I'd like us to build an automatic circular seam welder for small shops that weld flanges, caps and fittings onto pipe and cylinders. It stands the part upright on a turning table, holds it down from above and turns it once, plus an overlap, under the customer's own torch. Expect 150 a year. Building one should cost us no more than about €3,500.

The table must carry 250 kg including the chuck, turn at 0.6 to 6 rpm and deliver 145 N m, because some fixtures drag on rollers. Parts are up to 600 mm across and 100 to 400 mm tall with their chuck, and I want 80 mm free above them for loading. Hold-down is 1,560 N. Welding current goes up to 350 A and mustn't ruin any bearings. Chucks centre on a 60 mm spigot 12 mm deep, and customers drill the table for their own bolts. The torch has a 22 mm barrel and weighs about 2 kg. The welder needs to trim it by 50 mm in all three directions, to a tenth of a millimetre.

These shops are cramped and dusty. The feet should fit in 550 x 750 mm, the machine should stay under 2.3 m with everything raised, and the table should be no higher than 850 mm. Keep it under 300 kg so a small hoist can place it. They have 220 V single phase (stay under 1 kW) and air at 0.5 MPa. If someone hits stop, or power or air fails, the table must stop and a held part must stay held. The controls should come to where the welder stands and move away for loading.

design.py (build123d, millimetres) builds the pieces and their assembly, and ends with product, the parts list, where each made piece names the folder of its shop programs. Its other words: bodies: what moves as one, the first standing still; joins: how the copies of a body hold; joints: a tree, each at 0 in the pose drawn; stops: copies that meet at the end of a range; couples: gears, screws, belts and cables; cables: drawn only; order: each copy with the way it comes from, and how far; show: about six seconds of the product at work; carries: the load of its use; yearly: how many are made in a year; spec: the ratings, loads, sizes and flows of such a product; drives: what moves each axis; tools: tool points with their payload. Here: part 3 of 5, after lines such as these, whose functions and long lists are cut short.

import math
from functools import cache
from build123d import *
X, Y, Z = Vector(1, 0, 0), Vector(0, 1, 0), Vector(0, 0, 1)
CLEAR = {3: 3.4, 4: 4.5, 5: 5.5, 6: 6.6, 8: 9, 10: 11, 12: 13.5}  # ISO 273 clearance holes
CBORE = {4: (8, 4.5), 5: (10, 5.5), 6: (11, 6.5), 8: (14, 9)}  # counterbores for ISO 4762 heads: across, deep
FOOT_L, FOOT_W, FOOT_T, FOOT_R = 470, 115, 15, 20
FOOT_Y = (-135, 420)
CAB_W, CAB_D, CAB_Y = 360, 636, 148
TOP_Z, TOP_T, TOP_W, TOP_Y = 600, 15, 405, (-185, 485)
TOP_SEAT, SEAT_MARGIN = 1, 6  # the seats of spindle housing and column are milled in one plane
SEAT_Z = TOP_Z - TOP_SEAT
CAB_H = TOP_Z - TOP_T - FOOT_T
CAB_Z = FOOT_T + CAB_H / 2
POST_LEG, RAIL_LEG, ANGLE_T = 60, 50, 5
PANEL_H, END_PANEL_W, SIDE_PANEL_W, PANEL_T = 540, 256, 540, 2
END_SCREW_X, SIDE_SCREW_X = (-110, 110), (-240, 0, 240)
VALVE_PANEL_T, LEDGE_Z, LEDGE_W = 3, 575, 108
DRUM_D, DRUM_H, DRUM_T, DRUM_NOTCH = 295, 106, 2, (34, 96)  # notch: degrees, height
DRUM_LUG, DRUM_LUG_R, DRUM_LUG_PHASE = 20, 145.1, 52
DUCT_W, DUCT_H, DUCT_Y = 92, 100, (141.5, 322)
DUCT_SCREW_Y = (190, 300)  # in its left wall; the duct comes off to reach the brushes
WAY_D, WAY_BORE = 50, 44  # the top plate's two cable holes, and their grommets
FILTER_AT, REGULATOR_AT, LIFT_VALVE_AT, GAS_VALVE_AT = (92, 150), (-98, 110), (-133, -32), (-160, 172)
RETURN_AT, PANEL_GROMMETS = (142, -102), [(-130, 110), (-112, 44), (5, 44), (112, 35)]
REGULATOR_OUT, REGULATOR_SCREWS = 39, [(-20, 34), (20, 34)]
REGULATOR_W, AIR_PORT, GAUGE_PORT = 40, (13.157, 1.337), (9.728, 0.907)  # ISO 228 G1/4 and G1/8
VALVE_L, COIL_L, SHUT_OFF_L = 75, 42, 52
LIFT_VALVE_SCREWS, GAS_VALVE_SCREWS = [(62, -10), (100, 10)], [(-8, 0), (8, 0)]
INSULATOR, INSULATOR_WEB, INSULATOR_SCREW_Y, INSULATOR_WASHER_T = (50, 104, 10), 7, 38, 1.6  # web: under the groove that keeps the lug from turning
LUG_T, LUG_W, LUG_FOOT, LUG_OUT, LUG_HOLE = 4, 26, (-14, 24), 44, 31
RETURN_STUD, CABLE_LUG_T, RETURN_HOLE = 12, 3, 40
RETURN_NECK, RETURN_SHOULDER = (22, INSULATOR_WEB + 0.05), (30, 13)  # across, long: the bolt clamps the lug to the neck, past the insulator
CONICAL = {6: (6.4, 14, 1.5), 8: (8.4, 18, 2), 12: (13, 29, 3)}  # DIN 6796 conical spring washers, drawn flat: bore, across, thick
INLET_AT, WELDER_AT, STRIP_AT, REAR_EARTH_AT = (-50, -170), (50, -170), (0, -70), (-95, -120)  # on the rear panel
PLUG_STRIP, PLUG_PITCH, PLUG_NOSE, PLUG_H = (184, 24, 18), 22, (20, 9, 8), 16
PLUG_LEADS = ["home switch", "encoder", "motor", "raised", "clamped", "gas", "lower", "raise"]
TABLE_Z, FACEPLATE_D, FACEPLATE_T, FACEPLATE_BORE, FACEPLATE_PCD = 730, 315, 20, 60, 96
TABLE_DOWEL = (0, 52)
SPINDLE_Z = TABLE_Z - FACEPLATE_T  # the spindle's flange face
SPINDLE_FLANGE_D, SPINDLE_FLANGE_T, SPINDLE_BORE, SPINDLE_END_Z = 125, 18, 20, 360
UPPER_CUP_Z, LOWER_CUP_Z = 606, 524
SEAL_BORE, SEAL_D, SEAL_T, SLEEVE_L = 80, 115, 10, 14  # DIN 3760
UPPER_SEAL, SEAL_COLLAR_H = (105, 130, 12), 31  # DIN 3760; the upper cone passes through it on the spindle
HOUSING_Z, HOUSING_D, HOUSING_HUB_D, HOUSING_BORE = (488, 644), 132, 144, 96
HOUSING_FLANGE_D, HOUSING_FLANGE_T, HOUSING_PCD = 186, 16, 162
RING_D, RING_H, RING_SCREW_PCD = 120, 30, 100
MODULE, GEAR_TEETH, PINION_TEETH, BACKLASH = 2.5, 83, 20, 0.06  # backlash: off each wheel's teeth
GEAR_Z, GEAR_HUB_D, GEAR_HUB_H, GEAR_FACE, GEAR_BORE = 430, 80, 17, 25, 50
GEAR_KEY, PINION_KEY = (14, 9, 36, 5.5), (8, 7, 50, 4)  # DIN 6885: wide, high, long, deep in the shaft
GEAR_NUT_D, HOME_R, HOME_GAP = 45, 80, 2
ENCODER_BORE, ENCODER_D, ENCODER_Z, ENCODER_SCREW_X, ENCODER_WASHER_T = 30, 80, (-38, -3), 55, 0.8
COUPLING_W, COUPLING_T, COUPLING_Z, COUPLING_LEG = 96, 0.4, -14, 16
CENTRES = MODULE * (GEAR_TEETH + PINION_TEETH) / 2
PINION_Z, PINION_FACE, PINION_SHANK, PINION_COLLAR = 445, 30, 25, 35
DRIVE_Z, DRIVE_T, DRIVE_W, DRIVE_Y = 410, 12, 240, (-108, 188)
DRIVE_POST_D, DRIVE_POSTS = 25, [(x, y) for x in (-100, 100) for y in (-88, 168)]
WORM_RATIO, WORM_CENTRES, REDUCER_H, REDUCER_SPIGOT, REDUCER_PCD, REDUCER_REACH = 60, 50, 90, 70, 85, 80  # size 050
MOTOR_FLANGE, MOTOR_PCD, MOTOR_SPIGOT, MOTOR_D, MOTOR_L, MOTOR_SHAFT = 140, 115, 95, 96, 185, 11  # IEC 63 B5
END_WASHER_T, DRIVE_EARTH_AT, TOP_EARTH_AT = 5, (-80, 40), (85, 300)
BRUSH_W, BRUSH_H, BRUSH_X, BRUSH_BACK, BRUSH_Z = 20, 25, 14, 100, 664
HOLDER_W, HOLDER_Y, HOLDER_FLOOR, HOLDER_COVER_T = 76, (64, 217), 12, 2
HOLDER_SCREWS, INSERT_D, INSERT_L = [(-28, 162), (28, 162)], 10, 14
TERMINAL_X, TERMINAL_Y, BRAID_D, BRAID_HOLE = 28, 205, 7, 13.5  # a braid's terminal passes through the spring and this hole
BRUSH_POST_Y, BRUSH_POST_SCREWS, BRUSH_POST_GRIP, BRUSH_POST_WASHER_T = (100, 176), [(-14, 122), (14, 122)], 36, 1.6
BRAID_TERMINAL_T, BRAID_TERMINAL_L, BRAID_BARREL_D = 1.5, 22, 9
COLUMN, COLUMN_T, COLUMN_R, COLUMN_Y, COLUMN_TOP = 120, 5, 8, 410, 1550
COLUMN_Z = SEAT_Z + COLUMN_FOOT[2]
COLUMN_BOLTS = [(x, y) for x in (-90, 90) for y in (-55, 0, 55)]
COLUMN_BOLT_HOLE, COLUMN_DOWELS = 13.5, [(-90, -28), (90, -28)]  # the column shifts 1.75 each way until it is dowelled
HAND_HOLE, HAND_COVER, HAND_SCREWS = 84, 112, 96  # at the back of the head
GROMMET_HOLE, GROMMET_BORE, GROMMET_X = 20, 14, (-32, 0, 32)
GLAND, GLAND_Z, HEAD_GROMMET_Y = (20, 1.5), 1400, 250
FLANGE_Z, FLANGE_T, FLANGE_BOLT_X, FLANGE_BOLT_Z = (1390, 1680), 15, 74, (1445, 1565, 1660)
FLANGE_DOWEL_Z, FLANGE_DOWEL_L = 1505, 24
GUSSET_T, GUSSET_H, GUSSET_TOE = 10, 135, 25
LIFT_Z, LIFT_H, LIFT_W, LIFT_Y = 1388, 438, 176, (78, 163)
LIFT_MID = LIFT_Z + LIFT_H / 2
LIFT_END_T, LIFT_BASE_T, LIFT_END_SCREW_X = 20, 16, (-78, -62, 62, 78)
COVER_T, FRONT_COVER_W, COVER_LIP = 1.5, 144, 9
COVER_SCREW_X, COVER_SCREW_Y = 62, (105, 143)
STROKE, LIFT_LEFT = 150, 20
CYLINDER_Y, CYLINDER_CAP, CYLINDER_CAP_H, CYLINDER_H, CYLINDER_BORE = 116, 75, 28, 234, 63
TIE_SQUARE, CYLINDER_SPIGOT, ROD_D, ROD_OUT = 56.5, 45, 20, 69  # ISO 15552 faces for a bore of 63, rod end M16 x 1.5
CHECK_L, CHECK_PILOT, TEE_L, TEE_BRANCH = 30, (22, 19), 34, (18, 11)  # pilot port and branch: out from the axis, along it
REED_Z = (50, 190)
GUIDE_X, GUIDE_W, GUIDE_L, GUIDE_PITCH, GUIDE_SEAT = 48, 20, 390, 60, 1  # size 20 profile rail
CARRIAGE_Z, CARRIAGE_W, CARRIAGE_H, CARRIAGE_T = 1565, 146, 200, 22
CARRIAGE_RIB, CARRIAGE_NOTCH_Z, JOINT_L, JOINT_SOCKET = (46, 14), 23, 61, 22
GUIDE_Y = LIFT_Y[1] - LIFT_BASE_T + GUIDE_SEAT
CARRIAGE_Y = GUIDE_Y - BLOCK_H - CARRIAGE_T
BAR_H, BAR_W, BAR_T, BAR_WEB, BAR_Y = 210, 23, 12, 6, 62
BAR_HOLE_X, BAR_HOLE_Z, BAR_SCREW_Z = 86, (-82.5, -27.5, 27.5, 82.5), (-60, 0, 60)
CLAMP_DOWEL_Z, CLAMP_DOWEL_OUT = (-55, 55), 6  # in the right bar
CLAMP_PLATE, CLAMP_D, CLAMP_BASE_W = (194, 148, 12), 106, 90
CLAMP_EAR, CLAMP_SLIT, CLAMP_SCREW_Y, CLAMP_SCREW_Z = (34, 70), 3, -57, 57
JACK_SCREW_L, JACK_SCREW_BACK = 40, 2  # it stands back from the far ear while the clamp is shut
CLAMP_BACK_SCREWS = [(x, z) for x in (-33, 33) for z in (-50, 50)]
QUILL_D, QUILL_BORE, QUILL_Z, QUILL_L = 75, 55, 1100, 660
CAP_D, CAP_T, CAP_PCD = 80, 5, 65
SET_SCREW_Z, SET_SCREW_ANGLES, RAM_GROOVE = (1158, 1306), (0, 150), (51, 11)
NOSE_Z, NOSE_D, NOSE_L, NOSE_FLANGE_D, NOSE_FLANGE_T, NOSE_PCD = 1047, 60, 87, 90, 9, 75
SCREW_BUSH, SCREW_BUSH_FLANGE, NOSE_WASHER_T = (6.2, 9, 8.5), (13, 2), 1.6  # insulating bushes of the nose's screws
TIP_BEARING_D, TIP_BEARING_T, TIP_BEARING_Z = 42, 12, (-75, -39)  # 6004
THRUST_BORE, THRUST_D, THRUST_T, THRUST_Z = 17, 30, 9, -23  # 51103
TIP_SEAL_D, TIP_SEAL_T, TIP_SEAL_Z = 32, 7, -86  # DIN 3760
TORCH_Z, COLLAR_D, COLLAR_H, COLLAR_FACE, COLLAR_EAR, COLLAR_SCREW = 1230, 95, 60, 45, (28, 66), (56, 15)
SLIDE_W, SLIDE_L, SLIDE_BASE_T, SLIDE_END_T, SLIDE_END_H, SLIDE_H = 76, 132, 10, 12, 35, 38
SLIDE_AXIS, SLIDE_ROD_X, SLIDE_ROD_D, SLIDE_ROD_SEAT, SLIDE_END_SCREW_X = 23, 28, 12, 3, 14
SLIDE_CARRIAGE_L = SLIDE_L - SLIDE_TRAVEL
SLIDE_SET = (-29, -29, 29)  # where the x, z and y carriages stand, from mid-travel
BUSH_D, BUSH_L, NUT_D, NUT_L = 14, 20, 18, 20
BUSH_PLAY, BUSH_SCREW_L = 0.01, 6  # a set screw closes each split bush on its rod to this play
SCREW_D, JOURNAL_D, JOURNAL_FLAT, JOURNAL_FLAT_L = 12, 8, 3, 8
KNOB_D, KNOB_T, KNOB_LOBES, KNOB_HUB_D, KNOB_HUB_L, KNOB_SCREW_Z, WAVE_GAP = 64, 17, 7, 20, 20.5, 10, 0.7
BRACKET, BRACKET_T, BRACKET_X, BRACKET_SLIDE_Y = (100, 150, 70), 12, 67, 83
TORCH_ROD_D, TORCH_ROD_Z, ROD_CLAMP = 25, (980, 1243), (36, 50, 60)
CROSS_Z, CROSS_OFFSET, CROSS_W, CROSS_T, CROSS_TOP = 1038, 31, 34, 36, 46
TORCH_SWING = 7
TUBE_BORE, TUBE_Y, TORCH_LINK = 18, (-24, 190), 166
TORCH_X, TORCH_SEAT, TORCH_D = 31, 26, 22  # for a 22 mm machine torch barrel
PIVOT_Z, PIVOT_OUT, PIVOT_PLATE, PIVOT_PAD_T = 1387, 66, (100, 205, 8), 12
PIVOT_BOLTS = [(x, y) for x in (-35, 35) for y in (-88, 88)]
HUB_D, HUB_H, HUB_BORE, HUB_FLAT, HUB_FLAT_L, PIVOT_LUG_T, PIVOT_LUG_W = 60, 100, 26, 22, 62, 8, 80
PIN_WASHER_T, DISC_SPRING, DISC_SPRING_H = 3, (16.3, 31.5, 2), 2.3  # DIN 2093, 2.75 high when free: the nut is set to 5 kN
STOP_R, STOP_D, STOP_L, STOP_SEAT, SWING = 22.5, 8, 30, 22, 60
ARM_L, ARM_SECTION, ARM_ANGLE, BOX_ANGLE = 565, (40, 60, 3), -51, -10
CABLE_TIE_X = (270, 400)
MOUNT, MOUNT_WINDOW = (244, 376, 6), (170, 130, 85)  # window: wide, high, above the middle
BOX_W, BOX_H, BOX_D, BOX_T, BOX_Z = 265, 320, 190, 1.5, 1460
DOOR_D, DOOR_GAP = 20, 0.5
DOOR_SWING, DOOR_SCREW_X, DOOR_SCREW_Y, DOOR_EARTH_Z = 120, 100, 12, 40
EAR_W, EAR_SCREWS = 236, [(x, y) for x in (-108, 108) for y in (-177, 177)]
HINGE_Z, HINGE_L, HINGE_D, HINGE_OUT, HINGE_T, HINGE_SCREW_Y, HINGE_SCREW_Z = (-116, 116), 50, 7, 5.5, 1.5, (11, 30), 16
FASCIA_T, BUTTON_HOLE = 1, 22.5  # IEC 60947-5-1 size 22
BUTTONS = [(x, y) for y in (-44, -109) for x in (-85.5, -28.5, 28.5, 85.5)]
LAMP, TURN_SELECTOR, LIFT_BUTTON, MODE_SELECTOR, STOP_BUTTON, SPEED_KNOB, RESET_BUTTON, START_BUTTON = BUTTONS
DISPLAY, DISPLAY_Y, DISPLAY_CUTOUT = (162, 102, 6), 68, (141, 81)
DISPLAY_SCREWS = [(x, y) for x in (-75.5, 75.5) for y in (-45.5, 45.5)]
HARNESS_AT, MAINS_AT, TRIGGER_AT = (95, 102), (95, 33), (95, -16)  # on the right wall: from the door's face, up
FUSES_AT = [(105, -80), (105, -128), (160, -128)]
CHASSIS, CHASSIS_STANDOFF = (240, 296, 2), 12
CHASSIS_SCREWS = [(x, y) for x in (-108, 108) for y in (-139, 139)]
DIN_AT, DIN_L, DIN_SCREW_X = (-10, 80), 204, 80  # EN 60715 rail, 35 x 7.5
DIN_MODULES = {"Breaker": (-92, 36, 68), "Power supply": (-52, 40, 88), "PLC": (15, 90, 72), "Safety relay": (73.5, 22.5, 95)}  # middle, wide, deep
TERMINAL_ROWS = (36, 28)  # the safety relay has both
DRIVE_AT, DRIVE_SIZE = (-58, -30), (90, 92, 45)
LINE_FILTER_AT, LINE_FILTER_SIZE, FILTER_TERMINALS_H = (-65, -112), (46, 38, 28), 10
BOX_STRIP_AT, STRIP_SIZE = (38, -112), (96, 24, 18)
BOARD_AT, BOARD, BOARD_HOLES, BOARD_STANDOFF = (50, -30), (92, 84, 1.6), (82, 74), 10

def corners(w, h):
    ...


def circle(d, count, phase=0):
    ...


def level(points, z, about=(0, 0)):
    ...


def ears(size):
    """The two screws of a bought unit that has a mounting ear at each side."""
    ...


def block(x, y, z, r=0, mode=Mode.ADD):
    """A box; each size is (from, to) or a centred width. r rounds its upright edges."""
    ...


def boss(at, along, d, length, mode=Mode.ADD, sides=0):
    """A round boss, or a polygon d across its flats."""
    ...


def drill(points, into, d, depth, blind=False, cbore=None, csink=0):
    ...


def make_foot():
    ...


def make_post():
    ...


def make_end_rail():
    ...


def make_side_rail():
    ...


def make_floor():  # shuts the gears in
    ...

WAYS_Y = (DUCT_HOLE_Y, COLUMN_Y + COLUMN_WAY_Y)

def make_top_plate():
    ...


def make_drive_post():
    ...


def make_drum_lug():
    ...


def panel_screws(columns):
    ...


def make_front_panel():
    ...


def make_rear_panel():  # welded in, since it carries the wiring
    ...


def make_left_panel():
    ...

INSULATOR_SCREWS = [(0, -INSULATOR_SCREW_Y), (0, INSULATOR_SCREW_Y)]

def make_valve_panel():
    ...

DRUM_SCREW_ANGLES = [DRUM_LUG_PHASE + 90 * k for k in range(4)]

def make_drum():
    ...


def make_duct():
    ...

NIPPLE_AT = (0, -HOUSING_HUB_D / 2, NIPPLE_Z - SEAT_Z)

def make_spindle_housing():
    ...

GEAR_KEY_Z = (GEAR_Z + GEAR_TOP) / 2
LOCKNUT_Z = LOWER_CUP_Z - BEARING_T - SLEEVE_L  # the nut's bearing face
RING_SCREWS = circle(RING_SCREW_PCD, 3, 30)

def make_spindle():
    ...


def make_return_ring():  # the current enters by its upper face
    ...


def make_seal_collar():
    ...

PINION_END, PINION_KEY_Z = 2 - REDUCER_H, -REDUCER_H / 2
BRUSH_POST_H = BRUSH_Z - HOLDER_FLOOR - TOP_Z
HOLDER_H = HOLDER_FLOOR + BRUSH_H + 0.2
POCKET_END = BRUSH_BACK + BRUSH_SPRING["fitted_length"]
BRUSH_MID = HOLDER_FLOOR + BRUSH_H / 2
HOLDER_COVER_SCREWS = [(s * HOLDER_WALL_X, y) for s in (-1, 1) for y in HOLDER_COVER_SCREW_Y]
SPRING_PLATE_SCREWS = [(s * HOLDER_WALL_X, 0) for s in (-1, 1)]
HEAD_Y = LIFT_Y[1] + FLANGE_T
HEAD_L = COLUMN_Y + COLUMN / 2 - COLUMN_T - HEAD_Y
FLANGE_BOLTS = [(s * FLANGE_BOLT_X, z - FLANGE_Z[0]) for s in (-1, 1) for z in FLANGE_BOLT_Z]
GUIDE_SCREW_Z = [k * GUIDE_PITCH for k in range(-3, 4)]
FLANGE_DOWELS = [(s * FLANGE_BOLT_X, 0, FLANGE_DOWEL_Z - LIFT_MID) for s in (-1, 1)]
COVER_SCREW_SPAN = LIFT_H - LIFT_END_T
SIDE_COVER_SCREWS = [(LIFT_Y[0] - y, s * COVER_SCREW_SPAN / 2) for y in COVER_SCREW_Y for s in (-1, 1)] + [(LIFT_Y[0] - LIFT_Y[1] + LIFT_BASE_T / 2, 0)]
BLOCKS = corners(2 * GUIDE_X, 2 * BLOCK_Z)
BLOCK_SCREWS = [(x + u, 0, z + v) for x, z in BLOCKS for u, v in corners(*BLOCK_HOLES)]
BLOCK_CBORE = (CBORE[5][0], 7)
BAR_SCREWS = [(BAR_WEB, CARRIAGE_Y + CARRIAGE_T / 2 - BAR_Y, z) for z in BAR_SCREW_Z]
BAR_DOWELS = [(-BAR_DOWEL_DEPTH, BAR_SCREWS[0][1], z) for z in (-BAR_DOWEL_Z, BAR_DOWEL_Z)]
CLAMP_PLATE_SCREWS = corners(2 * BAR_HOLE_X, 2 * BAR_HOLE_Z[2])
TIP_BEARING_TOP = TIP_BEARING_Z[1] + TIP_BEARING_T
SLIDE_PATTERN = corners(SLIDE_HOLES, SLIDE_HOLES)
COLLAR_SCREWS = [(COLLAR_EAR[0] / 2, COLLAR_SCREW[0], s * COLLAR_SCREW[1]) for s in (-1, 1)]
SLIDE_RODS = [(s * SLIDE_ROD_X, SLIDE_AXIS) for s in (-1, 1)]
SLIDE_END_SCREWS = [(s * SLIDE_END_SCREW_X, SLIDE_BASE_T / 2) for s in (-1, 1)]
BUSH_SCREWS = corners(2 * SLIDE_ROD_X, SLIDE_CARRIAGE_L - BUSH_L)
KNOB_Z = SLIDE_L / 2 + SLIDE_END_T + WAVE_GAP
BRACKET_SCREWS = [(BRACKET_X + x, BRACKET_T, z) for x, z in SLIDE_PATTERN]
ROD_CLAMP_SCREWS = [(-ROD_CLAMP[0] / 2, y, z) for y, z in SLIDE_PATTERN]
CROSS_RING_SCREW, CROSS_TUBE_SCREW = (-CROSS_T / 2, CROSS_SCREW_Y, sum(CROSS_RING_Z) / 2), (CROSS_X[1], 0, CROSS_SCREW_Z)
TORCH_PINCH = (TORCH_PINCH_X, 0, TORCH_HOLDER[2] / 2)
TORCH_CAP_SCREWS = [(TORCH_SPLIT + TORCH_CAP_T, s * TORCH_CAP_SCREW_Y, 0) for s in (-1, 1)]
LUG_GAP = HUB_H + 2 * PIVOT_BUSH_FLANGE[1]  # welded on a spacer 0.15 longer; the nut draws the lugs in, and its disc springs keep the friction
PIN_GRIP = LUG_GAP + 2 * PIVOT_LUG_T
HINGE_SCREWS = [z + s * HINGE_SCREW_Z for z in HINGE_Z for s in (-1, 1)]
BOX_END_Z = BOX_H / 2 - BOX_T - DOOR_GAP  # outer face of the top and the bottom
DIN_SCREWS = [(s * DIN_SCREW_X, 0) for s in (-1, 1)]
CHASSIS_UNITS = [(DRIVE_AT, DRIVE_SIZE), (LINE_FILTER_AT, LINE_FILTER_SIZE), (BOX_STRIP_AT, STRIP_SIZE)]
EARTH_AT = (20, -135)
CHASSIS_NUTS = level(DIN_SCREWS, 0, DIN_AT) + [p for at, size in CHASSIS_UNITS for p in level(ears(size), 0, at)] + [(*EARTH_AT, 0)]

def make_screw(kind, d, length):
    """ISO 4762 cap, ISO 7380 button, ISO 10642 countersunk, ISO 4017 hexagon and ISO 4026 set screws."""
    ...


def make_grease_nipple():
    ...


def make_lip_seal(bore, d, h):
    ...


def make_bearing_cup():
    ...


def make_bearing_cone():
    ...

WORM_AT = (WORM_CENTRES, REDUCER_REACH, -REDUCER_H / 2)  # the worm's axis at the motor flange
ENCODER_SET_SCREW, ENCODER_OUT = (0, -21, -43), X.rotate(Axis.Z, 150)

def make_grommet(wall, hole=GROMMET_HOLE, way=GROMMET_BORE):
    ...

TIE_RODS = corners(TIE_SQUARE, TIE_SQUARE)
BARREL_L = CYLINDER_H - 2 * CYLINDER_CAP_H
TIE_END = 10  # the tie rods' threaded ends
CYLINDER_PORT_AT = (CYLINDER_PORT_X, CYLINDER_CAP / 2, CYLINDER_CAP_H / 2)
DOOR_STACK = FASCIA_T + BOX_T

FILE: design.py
@cache
def make_din_module(name):
    _, w, deep = DIN_MODULES[name]
    with BuildPart() as module:
        block(w, 90, (4, deep - 18))
        block(w, 46, (deep - 18, deep))
        block(w, 31, (4, 6.5), mode=Mode.SUBTRACT)
        block(w, 35, (6.5, 7.5), mode=Mode.SUBTRACT)
        pitch = 8 if w > 30 else 5
        with Locations((0, 0, deep - 18)):
            for row in TERMINAL_ROWS[:1 if w > 30 else 2]:
                with GridLocations(pitch, 2 * row, int(w // (1.1 * pitch)), 2):
                    Cylinder(min(2.5, 0.42 * pitch), 6, mode=Mode.SUBTRACT)
    return module.part


def eared_unit(size):
    block(size[0] + 22, min(size[1], 30), (0, 2), 3)
    drill(level(ears(size), 2), -Z, CLEAR[4], 2)


@cache
def make_motor_drive():
    w, h, t = DRIVE_SIZE
    with BuildPart() as drive:
        eared_unit(DRIVE_SIZE)
        block(w, (16 - h / 2, h / 2), (0, t))
        block(w, (-h / 2, 16 - h / 2), (0, 22))
        with Locations((0, 8 - h / 2, 22)):
            with GridLocations(9, 1, 9, 1):
                Cylinder(2.5, 6, mode=Mode.SUBTRACT)
    return drive.part


@cache
def make_filter_terminals():
    w, _, h = LINE_FILTER_SIZE
    with BuildPart() as terminals:
        block(w - 6, 12, (h - 1, h + FILTER_TERMINALS_H), 1)
        block(w - 6, 18, (h - 4, h - 1), 1)  # potted under the can's lid
    return terminals.part


@cache
def make_line_filter():
    terminals = make_filter_terminals()
    with BuildPart() as can:
        eared_unit(LINE_FILTER_SIZE)
        block(*LINE_FILTER_SIZE[:2], (0, LINE_FILTER_SIZE[2]), 4)
        add(terminals, mode=Mode.SUBTRACT)
    return can.part


@cache
def make_terminal_strip():
    w, h, t = STRIP_SIZE
    with BuildPart() as strip:
        eared_unit(STRIP_SIZE)
        block(w, h, (0, t))
        with Locations((0, 0, t)):
            with GridLocations(6, 12, 15, 2):
                Cylinder(2, 6, mode=Mode.SUBTRACT)
    return strip.part


PLUG_X = {lead: (k - (len(PLUG_LEADS) - 1) / 2) * PLUG_PITCH for k, lead in enumerate(PLUG_LEADS)}


def plug_nose(x, play, mode):
    """With the rib that keys it, below the strip's upper face."""
    w, t, deep = PLUG_NOSE
    y = (PLUG_STRIP[1] / 2 - deep - play, PLUG_STRIP[1] / 2)
    block((x - w / 2 - play, x + w / 2 + play), y, ((PLUG_STRIP[2] - t) / 2 - play, (PLUG_STRIP[2] + t) / 2 + play), mode=mode)
    block((x + 3 - play, x + 5 + play), y, (PLUG_STRIP[2] / 2, (PLUG_STRIP[2] + t) / 2 + 2 + play), mode=mode)


@cache
def make_plug_strip():  # the harness ends on its screws, and each lead of the machine in a plug of its own; only the pressure switch shares one, with the raise coil
    w, h, t = PLUG_STRIP
    with BuildPart() as strip:
        eared_unit(PLUG_STRIP)
        block(w, h, (0, t))
        for x in PLUG_X.values():
            plug_nose(x, 0.1, Mode.SUBTRACT)
        with Locations(*[(x, -h / 4, t) for x in PLUG_X.values()]):
            with GridLocations(5, 1, 4, 1):
                Cylinder(1.8, 6, mode=Mode.SUBTRACT)
    return strip.part


@cache
def make_lead_plug():
    _, h, t = PLUG_STRIP
    with BuildPart() as plug:
        block(PLUG_PITCH - 1, (h / 2, h / 2 + PLUG_H), (1.5, t - 1.5), 1)
        plug_nose(0, 0, Mode.ADD)
    return plug.part


@cache
def make_earth_tag():
    with BuildPart() as tag:
        boss((0, 0, 0), Z, 9, 1)
        block((3, 16), 5, (0, 1))
        drill([(0, 0, 1)], -Z, 4.3, 1)
    return tag.part


# Where things stand


def stand(at, x, z):
    return Location(Plane(at, x_dir=x, z_dir=z))


def heads(frame, points, out):
    """Places on a frame whose z looks along out, as a screw's head does."""
    return [frame * Location(Plane(p, z_dir=out)) for p in points]


def on(body, *places):
    return [(body, p) for group in places for p in (group if isinstance(group, list) else [group])]


def up(z):
    return Pos(0, 0, z)


ORIGIN, OVER = Location(), Rot(0, 180, 0)
FRONT, REAR = (stand((0, CAB_Y + s * CAB_D / 2, CAB_Z), -X * s, Y * s) for s in (-1, 1))
LEFT, RIGHT = (stand((s * CAB_W / 2, CAB_Y, CAB_Z), Y * s, X * s) for s in (-1, 1))
RAILS = [stand((0, s * CAB_H / 2, 0), -X * s, -Y * s) for s in (-1, 1)]
VALVES = RIGHT * up(VALVE_PANEL_T)
FILTER, REGULATOR, LIFT_VALVE, GAS_VALVE, RETURN = (VALVES * Pos(*p) for p in (FILTER_AT, REGULATOR_AT, LIFT_VALVE_AT, GAS_VALVE_AT, RETURN_AT))
PORTS = [stand((s * REGULATOR_W / 2, 0, REGULATOR_OUT), -Z, X * s) for s in (-1, 1)]
COILS = [LIFT_VALVE * Pos(x, 0, 0) for x in (COIL_L / 2, 1.5 * COIL_L + VALVE_L)]
RETURN_CABLE_LUG = RETURN * OVER * up(RETURN_SHOULDER[1])
CABINET_STRIP = REAR * Pos(*STRIP_AT) * OVER
REAR_EARTH = REAR * Pos(*REAR_EARTH_AT, PANEL_T) * OVER
DRIVE_EARTH, TOP_EARTH = Pos(*DRIVE_EARTH_AT, DRIVE_Z) * OVER, Pos(*TOP_EARTH_AT, TOP_Z - TOP_T) * OVER
REAR_SOCKETS = [REAR * Pos(*p, PANEL_T) for p in (INLET_AT, WELDER_AT)]
DRUM_LUGS = [Rot(0, 0, a) * Pos(0, 0, TOP_Z + DRUM_LUG / 2) for a in DRUM_SCREW_ANGLES]
DUCT_LUGS = [Pos(DRUM_T - DUCT_W / 2, y, TOP_Z + DRUM_LUG / 2) * Rot(0, 0, 180) for y in DUCT_SCREW_Y]
HOUSING = up(SEAT_Z)
CUPS = [up(UPPER_CUP_Z), up(LOWER_CUP_Z) * OVER]
REDUCER = Pos(0, CENTRES, DRIVE_Z)
PINION = REDUCER * Rot(0, 0, 90 / PINION_TEETH)
MOTOR = REDUCER * stand(WORM_AT, X, Y)
HOME_SWITCH = Pos(0, -HOME_R, GEAR_Z + GEAR_HUB_H - 5.3 - HOME_GAP)  # under the head of the home bolt
HOLDER = up(TOP_Z + BRUSH_POST_H)
BRAID_TERMINALS = [HOLDER * Pos(s * TERMINAL_X, TERMINAL_Y, HOLDER_FLOOR) for s in (-1, 1)]
SPRING_PLATE = HOLDER * stand((0, POCKET_END, BRUSH_MID), X, Y)
HOLDER_LUG = HOLDER * Pos(0, TERMINAL_Y, HOLDER_FLOOR + CABLE_LUG_T)
COLUMN_BASE = Pos(0, COLUMN_Y, COLUMN_Z)
HEAD = stand((0, HEAD_Y, COLUMN_TOP - COLUMN / 2), -X, Y)
HEAD_FLANGE = stand((0, HEAD_Y, FLANGE_Z[0]), X, -Y)

LIFT_BASE = Pos(0, LIFT_Y[1], LIFT_MID)
CYLINDER = Pos(0, CYLINDER_Y, LIFT_Z + LIFT_H)
LIFT_BOTTOM = Pos(0, CYLINDER_Y, LIFT_Z) * OVER
CHECKS = [CYLINDER * up(z) * stand(CYLINDER_PORT_AT, facing, Y) for z, facing in ((CYLINDER_CAP_H + BARREL_L, -Z), (0, Z))]
TEES = [check * up(CHECK_L) for check in CHECKS]
REEDS = [CYLINDER * up(REED_Z[0]), CYLINDER * up(REED_Z[1]) * Rot(0, 0, 180)]
FRONT_COVER = stand((0, LIFT_Y[0], LIFT_MID), X, -Y)
SIDE_COVERS = [stand((s * (LIFT_W / 2 + COVER_T), LIFT_Y[0], LIFT_MID), -Y, -X * s) for s in (1, -1)]
CARRIAGE = Pos(0, CARRIAGE_Y, CARRIAGE_Z)
BARS = [Pos(0, BAR_Y, CARRIAGE_Z) * turn * Pos(CARRIAGE_W / 2, 0, 0) for turn in (ORIGIN, OVER)]
JOINT = Pos(0, CYLINDER_Y, CARRIAGE_Z + CARRIAGE_NOTCH_Z)
CLAMP_BASE = stand((0, BAR_Y, CARRIAGE_Z), X, -Y)
NOSE = up(NOSE_Z)
NOSE_SCREWS = heads(NOSE, level(circle(NOSE_PCD, 4), -NOSE_FLANGE_T), -Z)
SET_SCREWS = [Rot(0, 0, a) * stand((0, 0, z), Y, X) for z in SET_SCREW_Z for a in SET_SCREW_ANGLES]

SLIDE_X = stand((0, -COLLAR_FACE, TORCH_Z), Z, X)
SLIDE_Z = stand((SLIDE_SET[0], -COLLAR_FACE - SLIDE_H, TORCH_Z), -X, Z)
ANGLE_BRACKET = Pos(SLIDE_SET[0] - BRACKET_X, -COLLAR_FACE - 2 * SLIDE_H, TORCH_Z + SLIDE_SET[1])
SLIDE_Y = ANGLE_BRACKET * stand((0, -BRACKET_SLIDE_Y, 0), Z, -Y)
SLIDES = [SLIDE_X, SLIDE_Z, SLIDE_Y]
SLIDE_BODIES = [("quill", "x knob", "torch x"), ("torch x", "z knob", "torch z"), ("torch z", "y knob", "torch y")]  # base, screw, carriage
SLIDE_ENDS = [turn * up(SLIDE_L / 2) for turn in (ORIGIN, OVER)]
ROD_SEAT = ANGLE_BRACKET * Pos(-SLIDE_H - ROD_CLAMP[0] / 2, -BRACKET_SLIDE_Y - SLIDE_SET[2], 0)
ROD_AXIS = Pos(ROD_SEAT.position.X, ROD_SEAT.position.Y, 0)
CROSS = ROD_AXIS * up(CROSS_Z) * Rot(0, 0, TORCH_SWING)
TORCH_TUBE = CROSS * stand((CROSS_OFFSET, 0, 0), X, Y)
TORCH_ARM = CROSS * Pos(CROSS_OFFSET, TORCH_LINK, 0)
TORCH = TORCH_ARM * Pos(TORCH_X, 0, 0)


def slide_bases(*places):
    return [(bodies[0], frame * p) for frame, bodies in zip(SLIDES, SLIDE_BODIES) for _, p in on("", *places)]


def slide_screws(*places):
    return [(bodies[1], frame * Pos(0, SLIDE_AXIS, 0) * p) for frame, bodies in zip(SLIDES, SLIDE_BODIES) for _, p in on("", *places)]


def slide_carriages(*places):
    return [(bodies[2], frame * up(z) * p) for frame, z, bodies in zip(SLIDES, SLIDE_SET, SLIDE_BODIES) for _, p in on("", *places)]


PIVOT_PAD = stand((COLUMN / 2, COLUMN_Y, PIVOT_Z), Y, X)
PIVOT_BRACKET = PIVOT_PAD * up(PIVOT_PAD_T)
PIVOT = Pos(COLUMN / 2 + PIVOT_PAD_T + PIVOT_PLATE[2] + PIVOT_OUT, COLUMN_Y, PIVOT_Z)
ARM = PIVOT * Rot(0, 0, ARM_ANGLE)
HUBS = [ARM, ARM * Pos(ARM_L, 0, 0) * Rot(0, 0, 180)]
SWIVEL = Pos(HUBS[1].position) * Rot(0, 0, BOX_ANGLE + 90)
LUGS = [up(LUG_GAP / 2), up(-PIN_GRIP / 2)]
UNDER_WASHER = OVER * up(PIN_GRIP / 2 + PIN_WASHER_T)
BOX = Pos(HUBS[1].position) * Rot(0, 0, BOX_ANGLE) * Pos(0, -BOX_D - MOUNT[2] - PIVOT_OUT, BOX_Z - PIVOT_Z)
SHELL = BOX * stand((0, BOX_D, 0), X, -Y)
PANEL = BOX * stand((0, -FASCIA_T, 0), X, -Y)
SCREEN = PANEL * Pos(0, DISPLAY_Y, 0)
CHASSIS_BACK = SHELL * up(CHASSIS_STANDOFF)
CHASSIS_FACE = CHASSIS_BACK * up(CHASSIS[2])
RELAY_BOARD = CHASSIS_BACK * Pos(*BOARD_AT, BOARD_STANDOFF)
DOOR = BOX * stand((0, 0, 0), -X, Y)
HINGES = [BOX * Pos(-BOX_W / 2 - HINGE_OUT, DOOR_D, z) for z in HINGE_Z]
DOOR_SCREWS = {f"{end} door screw": BOX * stand((DOOR_SCREW_X, DOOR_SCREW_Y, s * BOX_H / 2), X, Z * s) for end, s in (("top", 1), ("bottom", -1))}
DOOR_EARTH = BOX * stand((-BOX_W / 2, HINGE_SCREW_Y[0], DOOR_EARTH_Z), -Z, X)
HARNESS, MAINS, TRIGGER, *FUSES = (BOX * stand((BOX_W / 2, y, z), Y, X) for y, z in [HARNESS_AT, MAINS_AT, TRIGGER_AT, *FUSES_AT])


def pivots(*places):
    return on("frame", [PIVOT * p for p in places]) + on("box", [SWIVEL * p for p in places])


def buttons(*points):
    return on("door", [PANEL * Pos(*p) for p in points])


def hinge_fixings(inward, out):
    """Places at the hinges' screws, `inward` of the wall's outer face: the door's four, then the box's."""
    return [p for body, y in zip(("door", "box"), HINGE_SCREW_Y) for p in on(body, heads(BOX, [(inward - BOX_W / 2, y, z) for z in HINGE_SCREWS], out))]


# Every copy: the body that carries it, and its place
AT = {
    "Foot": on("frame", [Pos(0, y, 0) for y in FOOT_Y]),
    "Post": on("frame", [Pos(x * CAB_W / 2, CAB_Y + y * CAB_D / 2, FOOT_T) * Rot(0, 0, 90 * k) for k, (x, y) in enumerate([(-1, -1), (1, -1), (1, 1), (-1, 1)])]),
    "End rail": on("frame", [wall * r for r in RAILS for wall in (FRONT, REAR)]),
    "Side rail": on("frame", [wall * r for r in RAILS for wall in (LEFT, RIGHT)]),
    "Floor": on("frame", Pos(0, CAB_Y, FOOT_T + ANGLE_T)),
    "Top plate": on("frame", up(TOP_Z - TOP_T)),
    "Drive post": on("frame", [Pos(*p, DRIVE_Z + DRIVE_T) for p in DRIVE_POSTS]),
    "Drum lug": on("frame", [p * Pos(DRUM_LUG_R, 0, 0) for p in DRUM_LUGS], DUCT_LUGS),
    "Way grommet": on("frame", [Pos(0, y, SEAT_Z) for y in WAYS_Y]),
    "Front panel": on("frame", FRONT),
    "Rear panel": on("frame", REAR),
    "Left panel": on("frame", LEFT),
    "Valve panel": on("frame", RIGHT),

    "Panel screw": on("frame", *[heads(wall, level(panel_screws(columns), PANEL_T), Z) for wall, columns in ((FRONT, END_SCREW_X), (LEFT, SIDE_SCREW_X))]),
    "Valve panel screw": on("frame", heads(VALVES, level(panel_screws(SIDE_SCREW_X), 0), Z)),
    "Drum": on("frame", up(TOP_Z)),
    "Duct": on("frame", stand((0, DUCT_Y[0], TOP_Z + DUCT_H), -X, -Z)),
    "Drum screw": on("frame", [p * stand((DRUM_D / 2, 0, 0), Y, X) for p in DRUM_LUGS], [p * stand((DRUM_T, 0, 0), Y, X) for p in DUCT_LUGS]),
    "Spindle housing": on("frame", HOUSING),
    "Grease nipple": on("frame", heads(HOUSING, [NIPPLE_AT], -Y)),
    "Housing screw": on("frame", heads(HOUSING, level(circle(HOUSING_PCD, 6), HOUSING_FLANGE_T), Z)),
    "Bearing cup": on("frame", CUPS),
    "Bearing cone": on("table", CUPS),
    "Upper seal": on("frame", up(HOUSING_Z[1]) * OVER),
    "Spindle seal": on("frame", up(HOUSING_Z[0])),
    "Spindle": on("table", up(SPINDLE_Z)),
    "Return ring": on("table", up(SPINDLE_Z - SPINDLE_FLANGE_T - RING_H)),
    "Return ring screw": on("table", heads(up(SPINDLE_Z), level(RING_SCREWS, -0.1), Z)),
    "Seal collar": on("table", up(SPINDLE_Z - SPINDLE_FLANGE_T - RING_H - SEAL_COLLAR_H)),
    "Seal sleeve": on("table", up(LOCKNUT_Z)),
    "Bearing locknut": on("table", up(LOCKNUT_Z) * OVER),
    "Gear": on("table", up(GEAR_Z)),
    "Gear key": on("table", Pos(GEAR_BORE / 2 - GEAR_KEY[3], 0, GEAR_KEY_Z)),
    "Gear locknut": on("table", up(GEAR_Z) * OVER),
    "Home bolt": on("table", Pos(0, -HOME_R, GEAR_Z + GEAR_HUB_H) * OVER),
    "Faceplate": on("table", up(SPINDLE_Z)),
    "Faceplate screw": on("table", heads(up(TABLE_Z), level(circle(FACEPLATE_PCD, 6), -11), Z)),
    "Faceplate dowel": on("table", Pos(*TABLE_DOWEL, SPINDLE_Z - 12)),
    "Drive plate": on("frame", up(DRIVE_Z)),
    "Drive plate washer": on("frame", heads(up(DRIVE_Z), level(DRIVE_POSTS, 0), -Z)),
    "Drive plate screw": on("frame", heads(up(DRIVE_Z), level(DRIVE_POSTS, -2), -Z)),
    "Reducer case": on("frame", REDUCER),
    "Reducer wheel": on("pinion", PINION),
    "Reducer worm": on("motor", MOTOR),
    "Reducer screw": on("frame", heads(REDUCER, level(circle(REDUCER_PCD, 4, 45), DRIVE_T), Z)),
    "Motor stator": on("frame", MOTOR),
    "Motor rotor": on("motor", MOTOR),
    "Motor screw": on("frame", heads(MOTOR, level(circle(MOTOR_PCD, 4, 45), 10), Z)),
    "Pinion": on("pinion", PINION),
    "Pinion key": on("pinion", PINION * Pos(PINION_SHANK / 2 - PINION_KEY[3], 0, PINION_KEY_Z)),
    "End washer": on("pinion", PINION * up(-REDUCER_H - 2) * OVER),
    "Pinion screw": on("pinion", PINION * up(-REDUCER_H - 2 - END_WASHER_T) * OVER),
    "Encoder body": on("frame", up(DRIVE_Z)),
    "Encoder hub": on("table", up(DRIVE_Z)),
    "Encoder coupling": on("frame", up(DRIVE_Z)),
    "Encoder washer": on("frame", heads(up(DRIVE_Z), [(s * ENCODER_SCREW_X, 0, -COUPLING_T) for s in (-1, 1)], -Z)),
    "Encoder screw": on("frame", heads(up(DRIVE_Z), [(s * ENCODER_SCREW_X, 0, -COUPLING_T - ENCODER_WASHER_T) for s in (-1, 1)], -Z)),
    "Encoder set screw": on("table", heads(up(DRIVE_Z), [ENCODER_SET_SCREW], -Y)),
    "Home switch": on("frame", HOME_SWITCH),
    "Home switch nut": on("frame", Pos(0, -HOME_R, DRIVE_Z) * OVER, Pos(0, -HOME_R, DRIVE_Z + DRIVE_T)),
    "Brush post": on("frame", up(TOP_Z)),
    "Brush post screw": on("frame", heads(up(TOP_Z), level(BRUSH_POST_SCREWS, BRUSH_POST_GRIP + BRUSH_POST_WASHER_T), Z)),
    "Brush post washer": on("frame", heads(up(TOP_Z), level(BRUSH_POST_SCREWS, BRUSH_POST_GRIP), Z)),
    "Post insert": on("frame", heads(HOLDER, level(HOLDER_SCREWS, -INSERT_L), Z)),
    "Brush holder": on("frame", HOLDER),
    "Brush": on("frame", [up(BRUSH_Z + BRUSH_H / 2) * turn for turn in (ORIGIN, OVER)]),
    "Brush spring": on("frame", heads(ORIGIN, [(s * BRUSH_X, BRUSH_BACK, BRUSH_Z + BRUSH_H / 2) for s in (1, -1)], Y)),
    "Brush cover": on("frame", HOLDER * up(HOLDER_H)),
    "Spring plate": on("frame", SPRING_PLATE),
    "Brush cover screw": on("frame", heads(HOLDER, level(HOLDER_COVER_SCREWS, HOLDER_H + HOLDER_COVER_T), Z)),
    "Spring plate screw": on("frame", heads(SPRING_PLATE, level(SPRING_PLATE_SCREWS, HOLDER_COVER_T), Z)),
    "Braid terminal": on("frame", BRAID_TERMINALS),
    "Terminal washer": on("frame", [p * up(BRAID_TERMINAL_T) for p in BRAID_TERMINALS]),
    "Terminal screw": on("frame", [p * up(BRAID_TERMINAL_T + CONICAL[6][2]) for p in BRAID_TERMINALS]),
    "Brush holder screw": on("frame", heads(HOLDER, level(HOLDER_SCREWS, HOLDER_FLOOR - CBORE[6][1]), Z)),
    "Cable lug": on("frame", HOLDER_LUG * OVER),
    "Cable lug washer": on("frame", HOLDER_LUG),
    "Cable lug screw": on("frame", HOLDER_LUG * up(CONICAL[8][2])),
    "Insulator": on("frame", RETURN),
    "Insulator nut": on("frame", heads(RETURN, level(INSULATOR_SCREWS, -VALVE_PANEL_T), -Z)),
    "Insulator washer": on("frame", heads(RETURN, level(INSULATOR_SCREWS, INSULATOR[2]), Z)),
    "Insulator screw": on("frame", heads(RETURN, level(INSULATOR_SCREWS, INSULATOR[2] + INSULATOR_WASHER_T), Z)),
    "Return bush": on("frame", RETURN),
    "Return lug": on("frame", RETURN * up(RETURN_NECK[1]) * Rot(0, 0, 180)),
    "Return bolt": on("frame", RETURN * up(RETURN_NECK[1] + LUG_T)),
    "Return washer": on("frame", RETURN_CABLE_LUG * up(CABLE_LUG_T)),
    "Return nut": on("frame", RETURN_CABLE_LUG * up(CABLE_LUG_T + CONICAL[RETURN_STUD][2])),
    "Return cable lug": on("frame", RETURN_CABLE_LUG),
    "Filter regulator": on("frame", FILTER),
    "Clamp regulator": on("frame", REGULATOR),
    "Gauge": on("frame", REGULATOR * up(REGULATOR_OUT + 20)),
    "Pressure switch": on("frame", FILTER * up(REGULATOR_OUT + 20)),
    "Shut-off valve": on("frame", FILTER * PORTS[0]),
    "Air fitting": on("frame", FILTER * PORTS[0] * up(SHUT_OFF_L), FILTER * PORTS[1], REGULATOR * PORTS[1]),
    "Air elbow": on("frame", REGULATOR * PORTS[0]),
    "Regulator screw": on("frame", *[heads(p, level(REGULATOR_SCREWS, -VALVE_PANEL_T), -Z) for p in (FILTER, REGULATOR)]),
    "Regulator nut": on("frame", *[heads(p, level(REGULATOR_SCREWS, 3), Z) for p in (FILTER, REGULATOR)]),
    "Lift valve": on("frame", LIFT_VALVE),
    "Lift valve coil": on("frame", COILS),
    "Gas valve": on("frame", GAS_VALVE),
    "Valve screw": on("frame", heads(LIFT_VALVE, level(LIFT_VALVE_SCREWS, -VALVE_PANEL_T), -Z), heads(GAS_VALVE, level(GAS_VALVE_SCREWS, -VALVE_PANEL_T), -Z)),
    "Panel grommet": on("frame", [VALVES * Pos(*p) for p in PANEL_GROMMETS]),
    "Column": on("frame", COLUMN_BASE),
    "Head": on("frame", HEAD),
    "Head cap": on("frame", HEAD * up(HEAD_L)),
    "Head cover": on("frame", HEAD * up(HEAD_L + COLUMN_T)),
    "Head cover screw": on("frame", heads(HEAD, level(corners(HAND_SCREWS, HAND_SCREWS), HEAD_L + COLUMN_T + PANEL_T), Z)),
    "Column foot": on("frame", Pos(0, COLUMN_Y, SEAT_Z)),
    "Head flange": on("frame", HEAD_FLANGE),
    "Gusset": on("frame", stand((-GUSSET_T / 2, COLUMN_Y - COLUMN / 2, COLUMN_TOP - COLUMN), Y, X)),
    "Pivot pad": on("frame", PIVOT_PAD),
    "Column washer": on("frame", heads(COLUMN_BASE, level(COLUMN_BOLTS, 0), Z)),
    "Column bolt": on("frame", heads(COLUMN_BASE, level(COLUMN_BOLTS, 2), Z)),
    "Column dowel": on("frame", heads(COLUMN_BASE, level(COLUMN_DOWELS, -28), Z)),
    "Head grommet": on("frame", heads(ORIGIN, [(x, HEAD_GROMMET_Y, COLUMN_TOP) for x in GROMMET_X], Z)),
    "Cable gland": on("frame", heads(ORIGIN, [(x, COLUMN_Y + COLUMN / 2, GLAND_Z) for x in GROMMET_X], Y)),
    "Lift base": on("frame", LIFT_BASE),
    "Flange dowel": on("frame", heads(LIFT_BASE * Pos(0, -FLANGE_DOWEL_L / 2, 0), FLANGE_DOWELS, Y)),
    "Flange bolt": on("frame", heads(HEAD_FLANGE, level(FLANGE_BOLTS, 0), -Z)),
    "Lift top": on("frame", CYLINDER),
    "Lift bottom": on("frame", LIFT_BOTTOM),
    "Lift end screw": on("frame", *[heads(end, [(x, LIFT_Y[1] - LIFT_BASE_T / 2 - CYLINDER_Y, -CBORE[8][1]) for x in LIFT_END_SCREW_X], Z) for end in (CYLINDER, LIFT_BOTTOM)]),
    "Guide rail": on("frame", [Pos(x, GUIDE_Y, LIFT_MID) for x in (-GUIDE_X, GUIDE_X)]),
    "Guide block": on("carriage", [Pos(x, GUIDE_Y, CARRIAGE_Z + z) for x, z in BLOCKS]),
    "Guide screw": on("frame", heads(LIFT_BASE, [(x, -CBORE[6][1], z) for x in (-GUIDE_X, GUIDE_X) for z in GUIDE_SCREW_Z], Y)),
    "Carriage": on("carriage", CARRIAGE),
    "Block screw": on("carriage", heads(CARRIAGE * Pos(0, BLOCK_CBORE[1], 0), BLOCK_SCREWS, -Y)),
    "Carriage bar": on("carriage", BARS),
    "Bar dowel": on("carriage", *[heads(bar, BAR_DOWELS, X) for bar in BARS], heads(CLAMP_BASE, [(BAR_HOLE_X, z, CLAMP_DOWEL_OUT - 16) for z in CLAMP_DOWEL_Z], Z)),
    "Bar screw": on("carriage", *[heads(bar, BAR_SCREWS, X) for bar in BARS]),
    "Floating joint": on("carriage", JOINT),
    "Rod nut": on("carriage", JOINT * up(JOINT_L)),
    "Cylinder head": on("frame", CYLINDER),
    "Cylinder barrel": on("frame", CYLINDER * up(CYLINDER_CAP_H)),
    "Tie rod": on("frame", heads(CYLINDER, level(TIE_RODS, CYLINDER_CAP_H - TIE_END), Z)),
    "Cylinder cap": on("frame", CYLINDER * up(CYLINDER_CAP_H + BARREL_L)),
    "Cylinder rod": on("carriage", CYLINDER * up(LIFT_LEFT - STROKE - ROD_OUT)),
    "Check valve": on("frame", CHECKS),
    "Pilot tee": on("frame", TEES),
    "Reed switch": on("frame", REEDS),
    "Cylinder screw": on("frame", heads(CYLINDER, level(TIE_RODS, CBORE[8][1] - LIFT_END_T), -Z)),
    "Front cover": on("frame", FRONT_COVER),
    "Side cover": on("frame", SIDE_COVERS),
    "Cover screw": on("frame", heads(FRONT_COVER, level(corners(2 * COVER_SCREW_X, COVER_SCREW_SPAN), COVER_T), Z), *[heads(side, level(SIDE_COVER_SCREWS, 0), -Z) for side in SIDE_COVERS]),
    "Clamp plate": on("carriage", CLAMP_BASE),
    "Clamp plate screw": on("carriage", heads(CLAMP_BASE, level(CLAMP_PLATE_SCREWS, CLAMP_PLATE[2]), Z)),
    "Quill clamp": on("carriage", up(CARRIAGE_Z)),
    "Clamp back screw": on("carriage", heads(CLAMP_BASE, level(CLAMP_BACK_SCREWS, 0.1), -Z)),
    "Clamp screw": on("carriage", heads(up(CARRIAGE_Z), [(CLAMP_EAR[0] / 2, CLAMP_SCREW_Y, s * CLAMP_SCREW_Z) for s in (-1, 1)], X)),
    "Jack screw": on("carriage", heads(up(CARRIAGE_Z), [(JACK_SCREW_L + JACK_SCREW_BACK - CLAMP_SLIT / 2, CLAMP_SCREW_Y, 0)], X)),
    "Quill": on("quill", up(QUILL_Z)),
    "Quill cap": on("quill", up(QUILL_Z + QUILL_L)),
    "Quill cap screw": on("quill", heads(up(QUILL_Z + QUILL_L), level(circle(CAP_PCD, 4), CAP_T), Z)),
    "Ram": on("quill", NOSE),
    "Ram screw": on("quill", [p * up(RAM_GROOVE[0] / 2 + 20) for p in SET_SCREWS]),
    "Ram screw nut": on("quill", [p * up(QUILL_D / 2) for p in SET_SCREWS]),
    "Nose": on("quill", NOSE),
    "Nose insulator": on("quill", NOSE),
    "Nose screw bush": on("quill", NOSE_SCREWS),
    "Nose washer": on("quill", [p * up(SCREW_BUSH_FLANGE[1]) for p in NOSE_SCREWS]),
    "Nose screw": on("quill", [p * up(SCREW_BUSH_FLANGE[1] + NOSE_WASHER_T) for p in NOSE_SCREWS]),
    "Tip": on("tip", NOSE),
    "Tip bearing outer ring": on("quill", [NOSE * up(z) for z in TIP_BEARING_Z]),
    "Tip bearing inner ring": on("tip", [NOSE * up(z) for z in TIP_BEARING_Z]),
    "Bearing spacer": on("quill", NOSE * up(TIP_BEARING_Z[0] + TIP_BEARING_T)),
    "Backing ring": on("tip", NOSE * up(TIP_BEARING_TOP)),
    "Thrust shaft washer": on("tip", NOSE * up(THRUST_Z)),
    "Thrust housing washer": on("quill", NOSE * up(THRUST_Z + THRUST_T / 2)),
    "Tip seal": on("quill", NOSE * up(TIP_SEAL_Z)),
    "Torch collar": on("quill", up(TORCH_Z)),
    "Collar screw": on("quill", heads(up(TORCH_Z), COLLAR_SCREWS, X)),
    "Slide base": slide_bases(ORIGIN),
    "Slide base screw": slide_bases(heads(ORIGIN, [(x, SLIDE_BASE_T - CBORE[5][1], z) for x, z in SLIDE_PATTERN], Y)),
    "Slide end": slide_bases(SLIDE_ENDS),
    "Slide end screw": slide_bases(*[heads(end, level(SLIDE_END_SCREWS, SLIDE_END_T - CBORE[4][1]), Z) for end in SLIDE_ENDS]),
    "Guide rod": slide_bases([Pos(*p) for p in SLIDE_RODS]),
    "Guide rod screw": slide_bases(*[heads(end, level(SLIDE_RODS, SLIDE_END_T), Z) for end in SLIDE_ENDS]),
    "Slide carriage": slide_carriages(ORIGIN),
    "Slide bush": slide_carriages([turn * Pos(*p, SLIDE_CARRIAGE_L / 2 - BUSH_L) for turn in (ORIGIN, OVER) for p in SLIDE_RODS]),
    "Bush set screw": slide_carriages(heads(ORIGIN, [(x, SLIDE_AXIS + BUSH_D / 2 + BUSH_SCREW_L, z) for x, z in BUSH_SCREWS], Y)),
    "Slide nut": slide_carriages(Pos(0, SLIDE_AXIS, SLIDE_CARRIAGE_L / 2 - NUT_L)),
    "Lead screw": slide_screws(ORIGIN),
    "Wave washer": slide_screws(up(KNOB_Z - WAVE_GAP)),
    "Knob hub": slide_screws(up(KNOB_Z)),
    "Knob grip": slide_screws(up(KNOB_Z)),
    "Knob set screw": slide_screws(heads(up(KNOB_Z), [(JOURNAL_FLAT + 6, 0, KNOB_SCREW_Z)], X)),
    "Angle bracket": on("torch z", ANGLE_BRACKET * Rot(180, 0, 0)),
    "Bracket screw": on("torch z", heads(ANGLE_BRACKET, [(x, 0.1 - y, z) for x, y, z in BRACKET_SCREWS], -Y)),
    "Rod clamp": on("torch y", ROD_SEAT),
    "Rod clamp screw": on("torch y", heads(ROD_SEAT, ROD_CLAMP_SCREWS, -X)),
    "Torch rod": on("torch y", ROD_AXIS * up(TORCH_ROD_Z[0])),
    "Cross clamp": on("cross clamp", CROSS),
    "Cross clamp screw": on("cross clamp", heads(CROSS, [CROSS_RING_SCREW], -X), heads(CROSS, [CROSS_TUBE_SCREW], X)),
    "Torch tube": on("torch holder", TORCH_TUBE),
    "Torch holder": on("torch holder", TORCH_ARM),
    "Torch cap": on("torch holder", TORCH),
    "Torch sleeve": on("torch holder", TORCH),
    "Torch holder screw": on("torch holder", heads(TORCH_ARM, [TORCH_PINCH], Z)),
    "Torch cap screw": on("torch holder", heads(TORCH, TORCH_CAP_SCREWS, X)),
    "Pivot plate": on("frame", PIVOT_BRACKET),
    "Pivot washer": on("frame", heads(PIVOT_BRACKET, level(PIVOT_BOLTS, PIVOT_PLATE[2]), Z)),
    "Pivot bolt": on("frame", heads(PIVOT_BRACKET, level(PIVOT_BOLTS, PIVOT_PLATE[2] + 2), Z)),
    "Pivot lug": pivots(*LUGS),
    "Pivot pin": pivots(up(PIN_GRIP / 2)),
    "Pin washer": pivots(OVER * up(PIN_GRIP / 2)),
    "Disc spring": pivots(UNDER_WASHER, UNDER_WASHER * up(2 * DISC_SPRING_H) * OVER),
    "Pin nut": pivots(UNDER_WASHER * up(2 * DISC_SPRING_H)),
    "Pivot hub": on("arm", HUBS),
    "Arm": on("arm", ARM * stand((HUB_FLAT, 0, 0), Y, X)),
    "Pivot bush": on("arm", [hub * turn * up(HUB_H / 2) for hub in HUBS for turn in (ORIGIN, OVER)]),
    "Stop pin": on("arm", *[heads(hub, [(-STOP_R, 0, s * (HUB_H / 2 - STOP_SEAT))], Z * s) for hub in HUBS for s in (-1, 1)]),
    "Cable tie": on("arm", [ARM * Pos(x, 0, 0) for x in CABLE_TIE_X]),
    "Box mount": on("box", SHELL * up(-MOUNT[2])),
    "Box shell": on("box", SHELL),
    "Box end": on("box", BOX * up(BOX_END_Z - BOX_T), BOX * up(-BOX_END_Z)),
    "Ear screw": on("box", heads(SHELL, level(EAR_SCREWS, BOX_T), Z)),
    "Door": on("door", DOOR),
    "Door seal": on("door", [DOOR * Rot(0, 0, turn) * Pos(0, BOX_H / 2 - BOX_T, BOX_T) for turn in (0, 180)]),
    "Door nut": on("box", [p * OVER * up(2 * BOX_T + DOOR_GAP) for p in DOOR_SCREWS.values()]),
    "Door screw": list(DOOR_SCREWS.items()),
    "Hinge box leaf": on("box", HINGES),
    "Hinge door leaf": on("door", HINGES),
    "Hinge nut": hinge_fixings(BOX_T, X),
    "Hinge screw": hinge_fixings(-HINGE_T, -X),
    "Fascia": on("door", PANEL * up(-FASCIA_T)),
    "Display case": on("door", SCREEN),
    "Display keypad": on("door", SCREEN * up(DISPLAY[2] - 1)),
    "Display window": on("door", SCREEN * up(DISPLAY[2] - 1)),
    "Display glass": on("door", SCREEN * up(DISPLAY[2] - 1)),
    "Display screw": on("door", heads(SCREEN, level(DISPLAY_SCREWS, -DOOR_STACK), -Z)),
    "Lamp bezel": buttons(LAMP),
    "Lamp lens": buttons(LAMP),
    "Green bezel": buttons(LIFT_BUTTON, START_BUTTON),
    "Green button": buttons(LIFT_BUTTON, START_BUTTON),
    "Yellow bezel": buttons(RESET_BUTTON),
    "Yellow button": buttons(RESET_BUTTON),
    "Selector bezel": buttons(TURN_SELECTOR, MODE_SELECTOR),
    "Selector knob": on("door", PANEL * Pos(*TURN_SELECTOR), PANEL * Pos(*MODE_SELECTOR) * Rot(0, 0, 45)),
    "Stop bezel": buttons(STOP_BUTTON),
    "Stop mushroom": buttons(STOP_BUTTON),
    "Speed potentiometer": buttons(SPEED_KNOB),
    "Contact block": buttons(*level(BUTTONS, -DOOR_STACK)),
    "Harness socket": on("box", HARNESS),
    "Harness socket nut": on("box", HARNESS * OVER * up(BOX_T)),
    "Harness plug": on("box", HARNESS),
    "Mains socket": on("box", MAINS),
    "Trigger socket": on("box", TRIGGER),
    "Mains inlet": on("frame", REAR_SOCKETS[0]),
    "Welder socket": on("frame", REAR_SOCKETS[1]),
    "Socket nut": on("box", [p * OVER * up(BOX_T) for p in (MAINS, TRIGGER)]) + on("frame", [p * OVER * up(PANEL_T) for p in REAR_SOCKETS]),
    "Mains plug": on("box", MAINS),
    "Trigger plug": on("box", TRIGGER),
    "Fuse holder": on("box", FUSES),
    "Fuse holder nut": on("box", [p * OVER * up(BOX_T) for p in FUSES]),
    "Chassis standoff": on("box", heads(SHELL, level(CHASSIS_SCREWS, 0), Z)),
    "Chassis": on("box", CHASSIS_BACK),
    "Chassis nut": on("box", heads(CHASSIS_BACK, CHASSIS_NUTS, -Z)),
    "Chassis screw": on("box", heads(CHASSIS_FACE, level(CHASSIS_SCREWS, 0), Z)),
    "DIN rail": on("box", CHASSIS_FACE * Pos(*DIN_AT)),
    "DIN rail screw": on("box", heads(CHASSIS_FACE, level(DIN_SCREWS, 1, DIN_AT), Z)),
    "Breaker": on("box", CHASSIS_FACE * Pos(DIN_MODULES["Breaker"][0], DIN_AT[1])),
    "Power supply": on("box", CHASSIS_FACE * Pos(DIN_MODULES["Power supply"][0], DIN_AT[1])),
    "PLC": on("box", CHASSIS_FACE * Pos(DIN_MODULES["PLC"][0], DIN_AT[1])),
    "Safety relay": on("box", CHASSIS_FACE * Pos(DIN_MODULES["Safety relay"][0], DIN_AT[1])),
    "Motor drive": on("box", CHASSIS_FACE * Pos(*DRIVE_AT)),
    "Line filter": on("box", CHASSIS_FACE * Pos(*LINE_FILTER_AT)),
    "Line filter terminals": on("box", CHASSIS_FACE * Pos(*LINE_FILTER_AT)),
    "Terminal strip": on("box", CHASSIS_FACE * Pos(*BOX_STRIP_AT)),
    "Plug strip": on("frame", CABINET_STRIP),
    "Lead plug": on("frame", [CABINET_STRIP * Pos(x, 0, 0) for x in PLUG_X.values()]),
    "Unit screw": on("box", *[heads(CHASSIS_FACE, level(ears(size), 2, at), Z) for at, size in CHASSIS_UNITS]),
    "Earth tag": on("box", CHASSIS_FACE * Pos(*EARTH_AT)) + on("frame", DRIVE_EARTH, TOP_EARTH, REAR_EARTH * up(PANEL_T)) + on("door", DOOR_EARTH * up(BOX_T)),
    "Earth screw": on("box", CHASSIS_FACE * Pos(*EARTH_AT, 1)) + on("frame", DRIVE_EARTH * up(1), TOP_EARTH * up(1)),
    "Stud": on("frame", heads(CABINET_STRIP, level(ears(PLUG_STRIP), -PANEL_T), Z), REAR_EARTH) + on("door", DOOR_EARTH),
    "Stud nut": on("frame", heads(CABINET_STRIP, level(ears(PLUG_STRIP), 2), Z), REAR_EARTH * up(PANEL_T + 1)) + on("door", DOOR_EARTH * up(BOX_T + 1)),
    "Board standoff": on("box", heads(CHASSIS_BACK, level(corners(*BOARD_HOLES), 0, BOARD_AT), Z)),
    "Relay board": on("box", RELAY_BOARD),
    "Board screw": on("box", heads(RELAY_BOARD, level(corners(*BOARD_HOLES), BOARD[2]), Z)),
}

if __name__ == "__main__":
    assembly = Compound(children=[
        *[place * make_foot() for _, place in AT["Foot"]],  # Foot
        *[place * make_post() for _, place in AT["Post"]],  # Post
        *[place * make_end_rail() for _, place in AT["End rail"]],  # End rail

        *[place * make_side_rail() for _, place in AT["Side rail"]],  # Side rail
        *[place * make_floor() for _, place in AT["Floor"]],  # Floor
        *[place * make_top_plate() for _, place in AT["Top plate"]],  # Top plate
        *[place * make_drive_post() for _, place in AT["Drive post"]],  # Drive post
        *[place * make_drum_lug() for _, place in AT["Drum lug"]],  # Drum lug
        *[place * make_grommet(TOP_T - TOP_SEAT, WAY_D, WAY_BORE) for _, place in AT["Way grommet"]],  # Way grommet
        *[place * make_front_panel() for _, place in AT["Front panel"]],  # Front panel
        *[place * make_rear_panel() for _, place in AT["Rear panel"]],  # Rear panel
        *[place * make_left_panel() for _, place in AT["Left panel"]],  # Left panel
        *[place * make_valve_panel() for _, place in AT["Valve panel"]],  # Valve panel
        *[place * make_screw("ISO7380", 5, 8) for _, place in AT["Panel screw"]],  # Panel screw
        *[place * make_screw("ISO4762", 5, 8) for _, place in AT["Valve panel screw"]],  # Valve panel screw
        *[place * make_drum() for _, place in AT["Drum"]],  # Drum
        *[place * make_duct() for _, place in AT["Duct"]],  # Duct
        *[place * make_screw("ISO4762", 5, 12) for _, place in AT["Drum screw"]],  # Drum screw
        *[place * make_spindle_housing() for _, place in AT["Spindle housing"]],  # Spindle housing
        *[place * make_grease_nipple() for _, place in AT["Grease nipple"]],  # Grease nipple
        *[place * make_screw("ISO4762", 10, 30) for _, place in AT["Housing screw"]],  # Housing screw
        *[place * make_bearing_cup() for _, place in AT["Bearing cup"]],  # Bearing cup
        *[place * make_bearing_cone() for _, place in AT["Bearing cone"]],  # Bearing cone
        *[place * make_lip_seal(*UPPER_SEAL) for _, place in AT["Upper seal"]],  # Upper seal
        *[place * make_lip_seal(SEAL_BORE, SEAL_D, SEAL_T) for _, place in AT["Spindle seal"]],  # Spindle seal
        *[place * make_spindle() for _, place in AT["Spindle"]],  # Spindle
        *[place * make_return_ring() for _, place in AT["Return ring"]],  # Return ring
        *[place * make_screw("ISO10642", 6, 30) for _, place in AT["Return ring screw"]],  # Return ring screw
        *[place * make_seal_collar() for _, place in AT["Seal collar"]],  # Seal collar
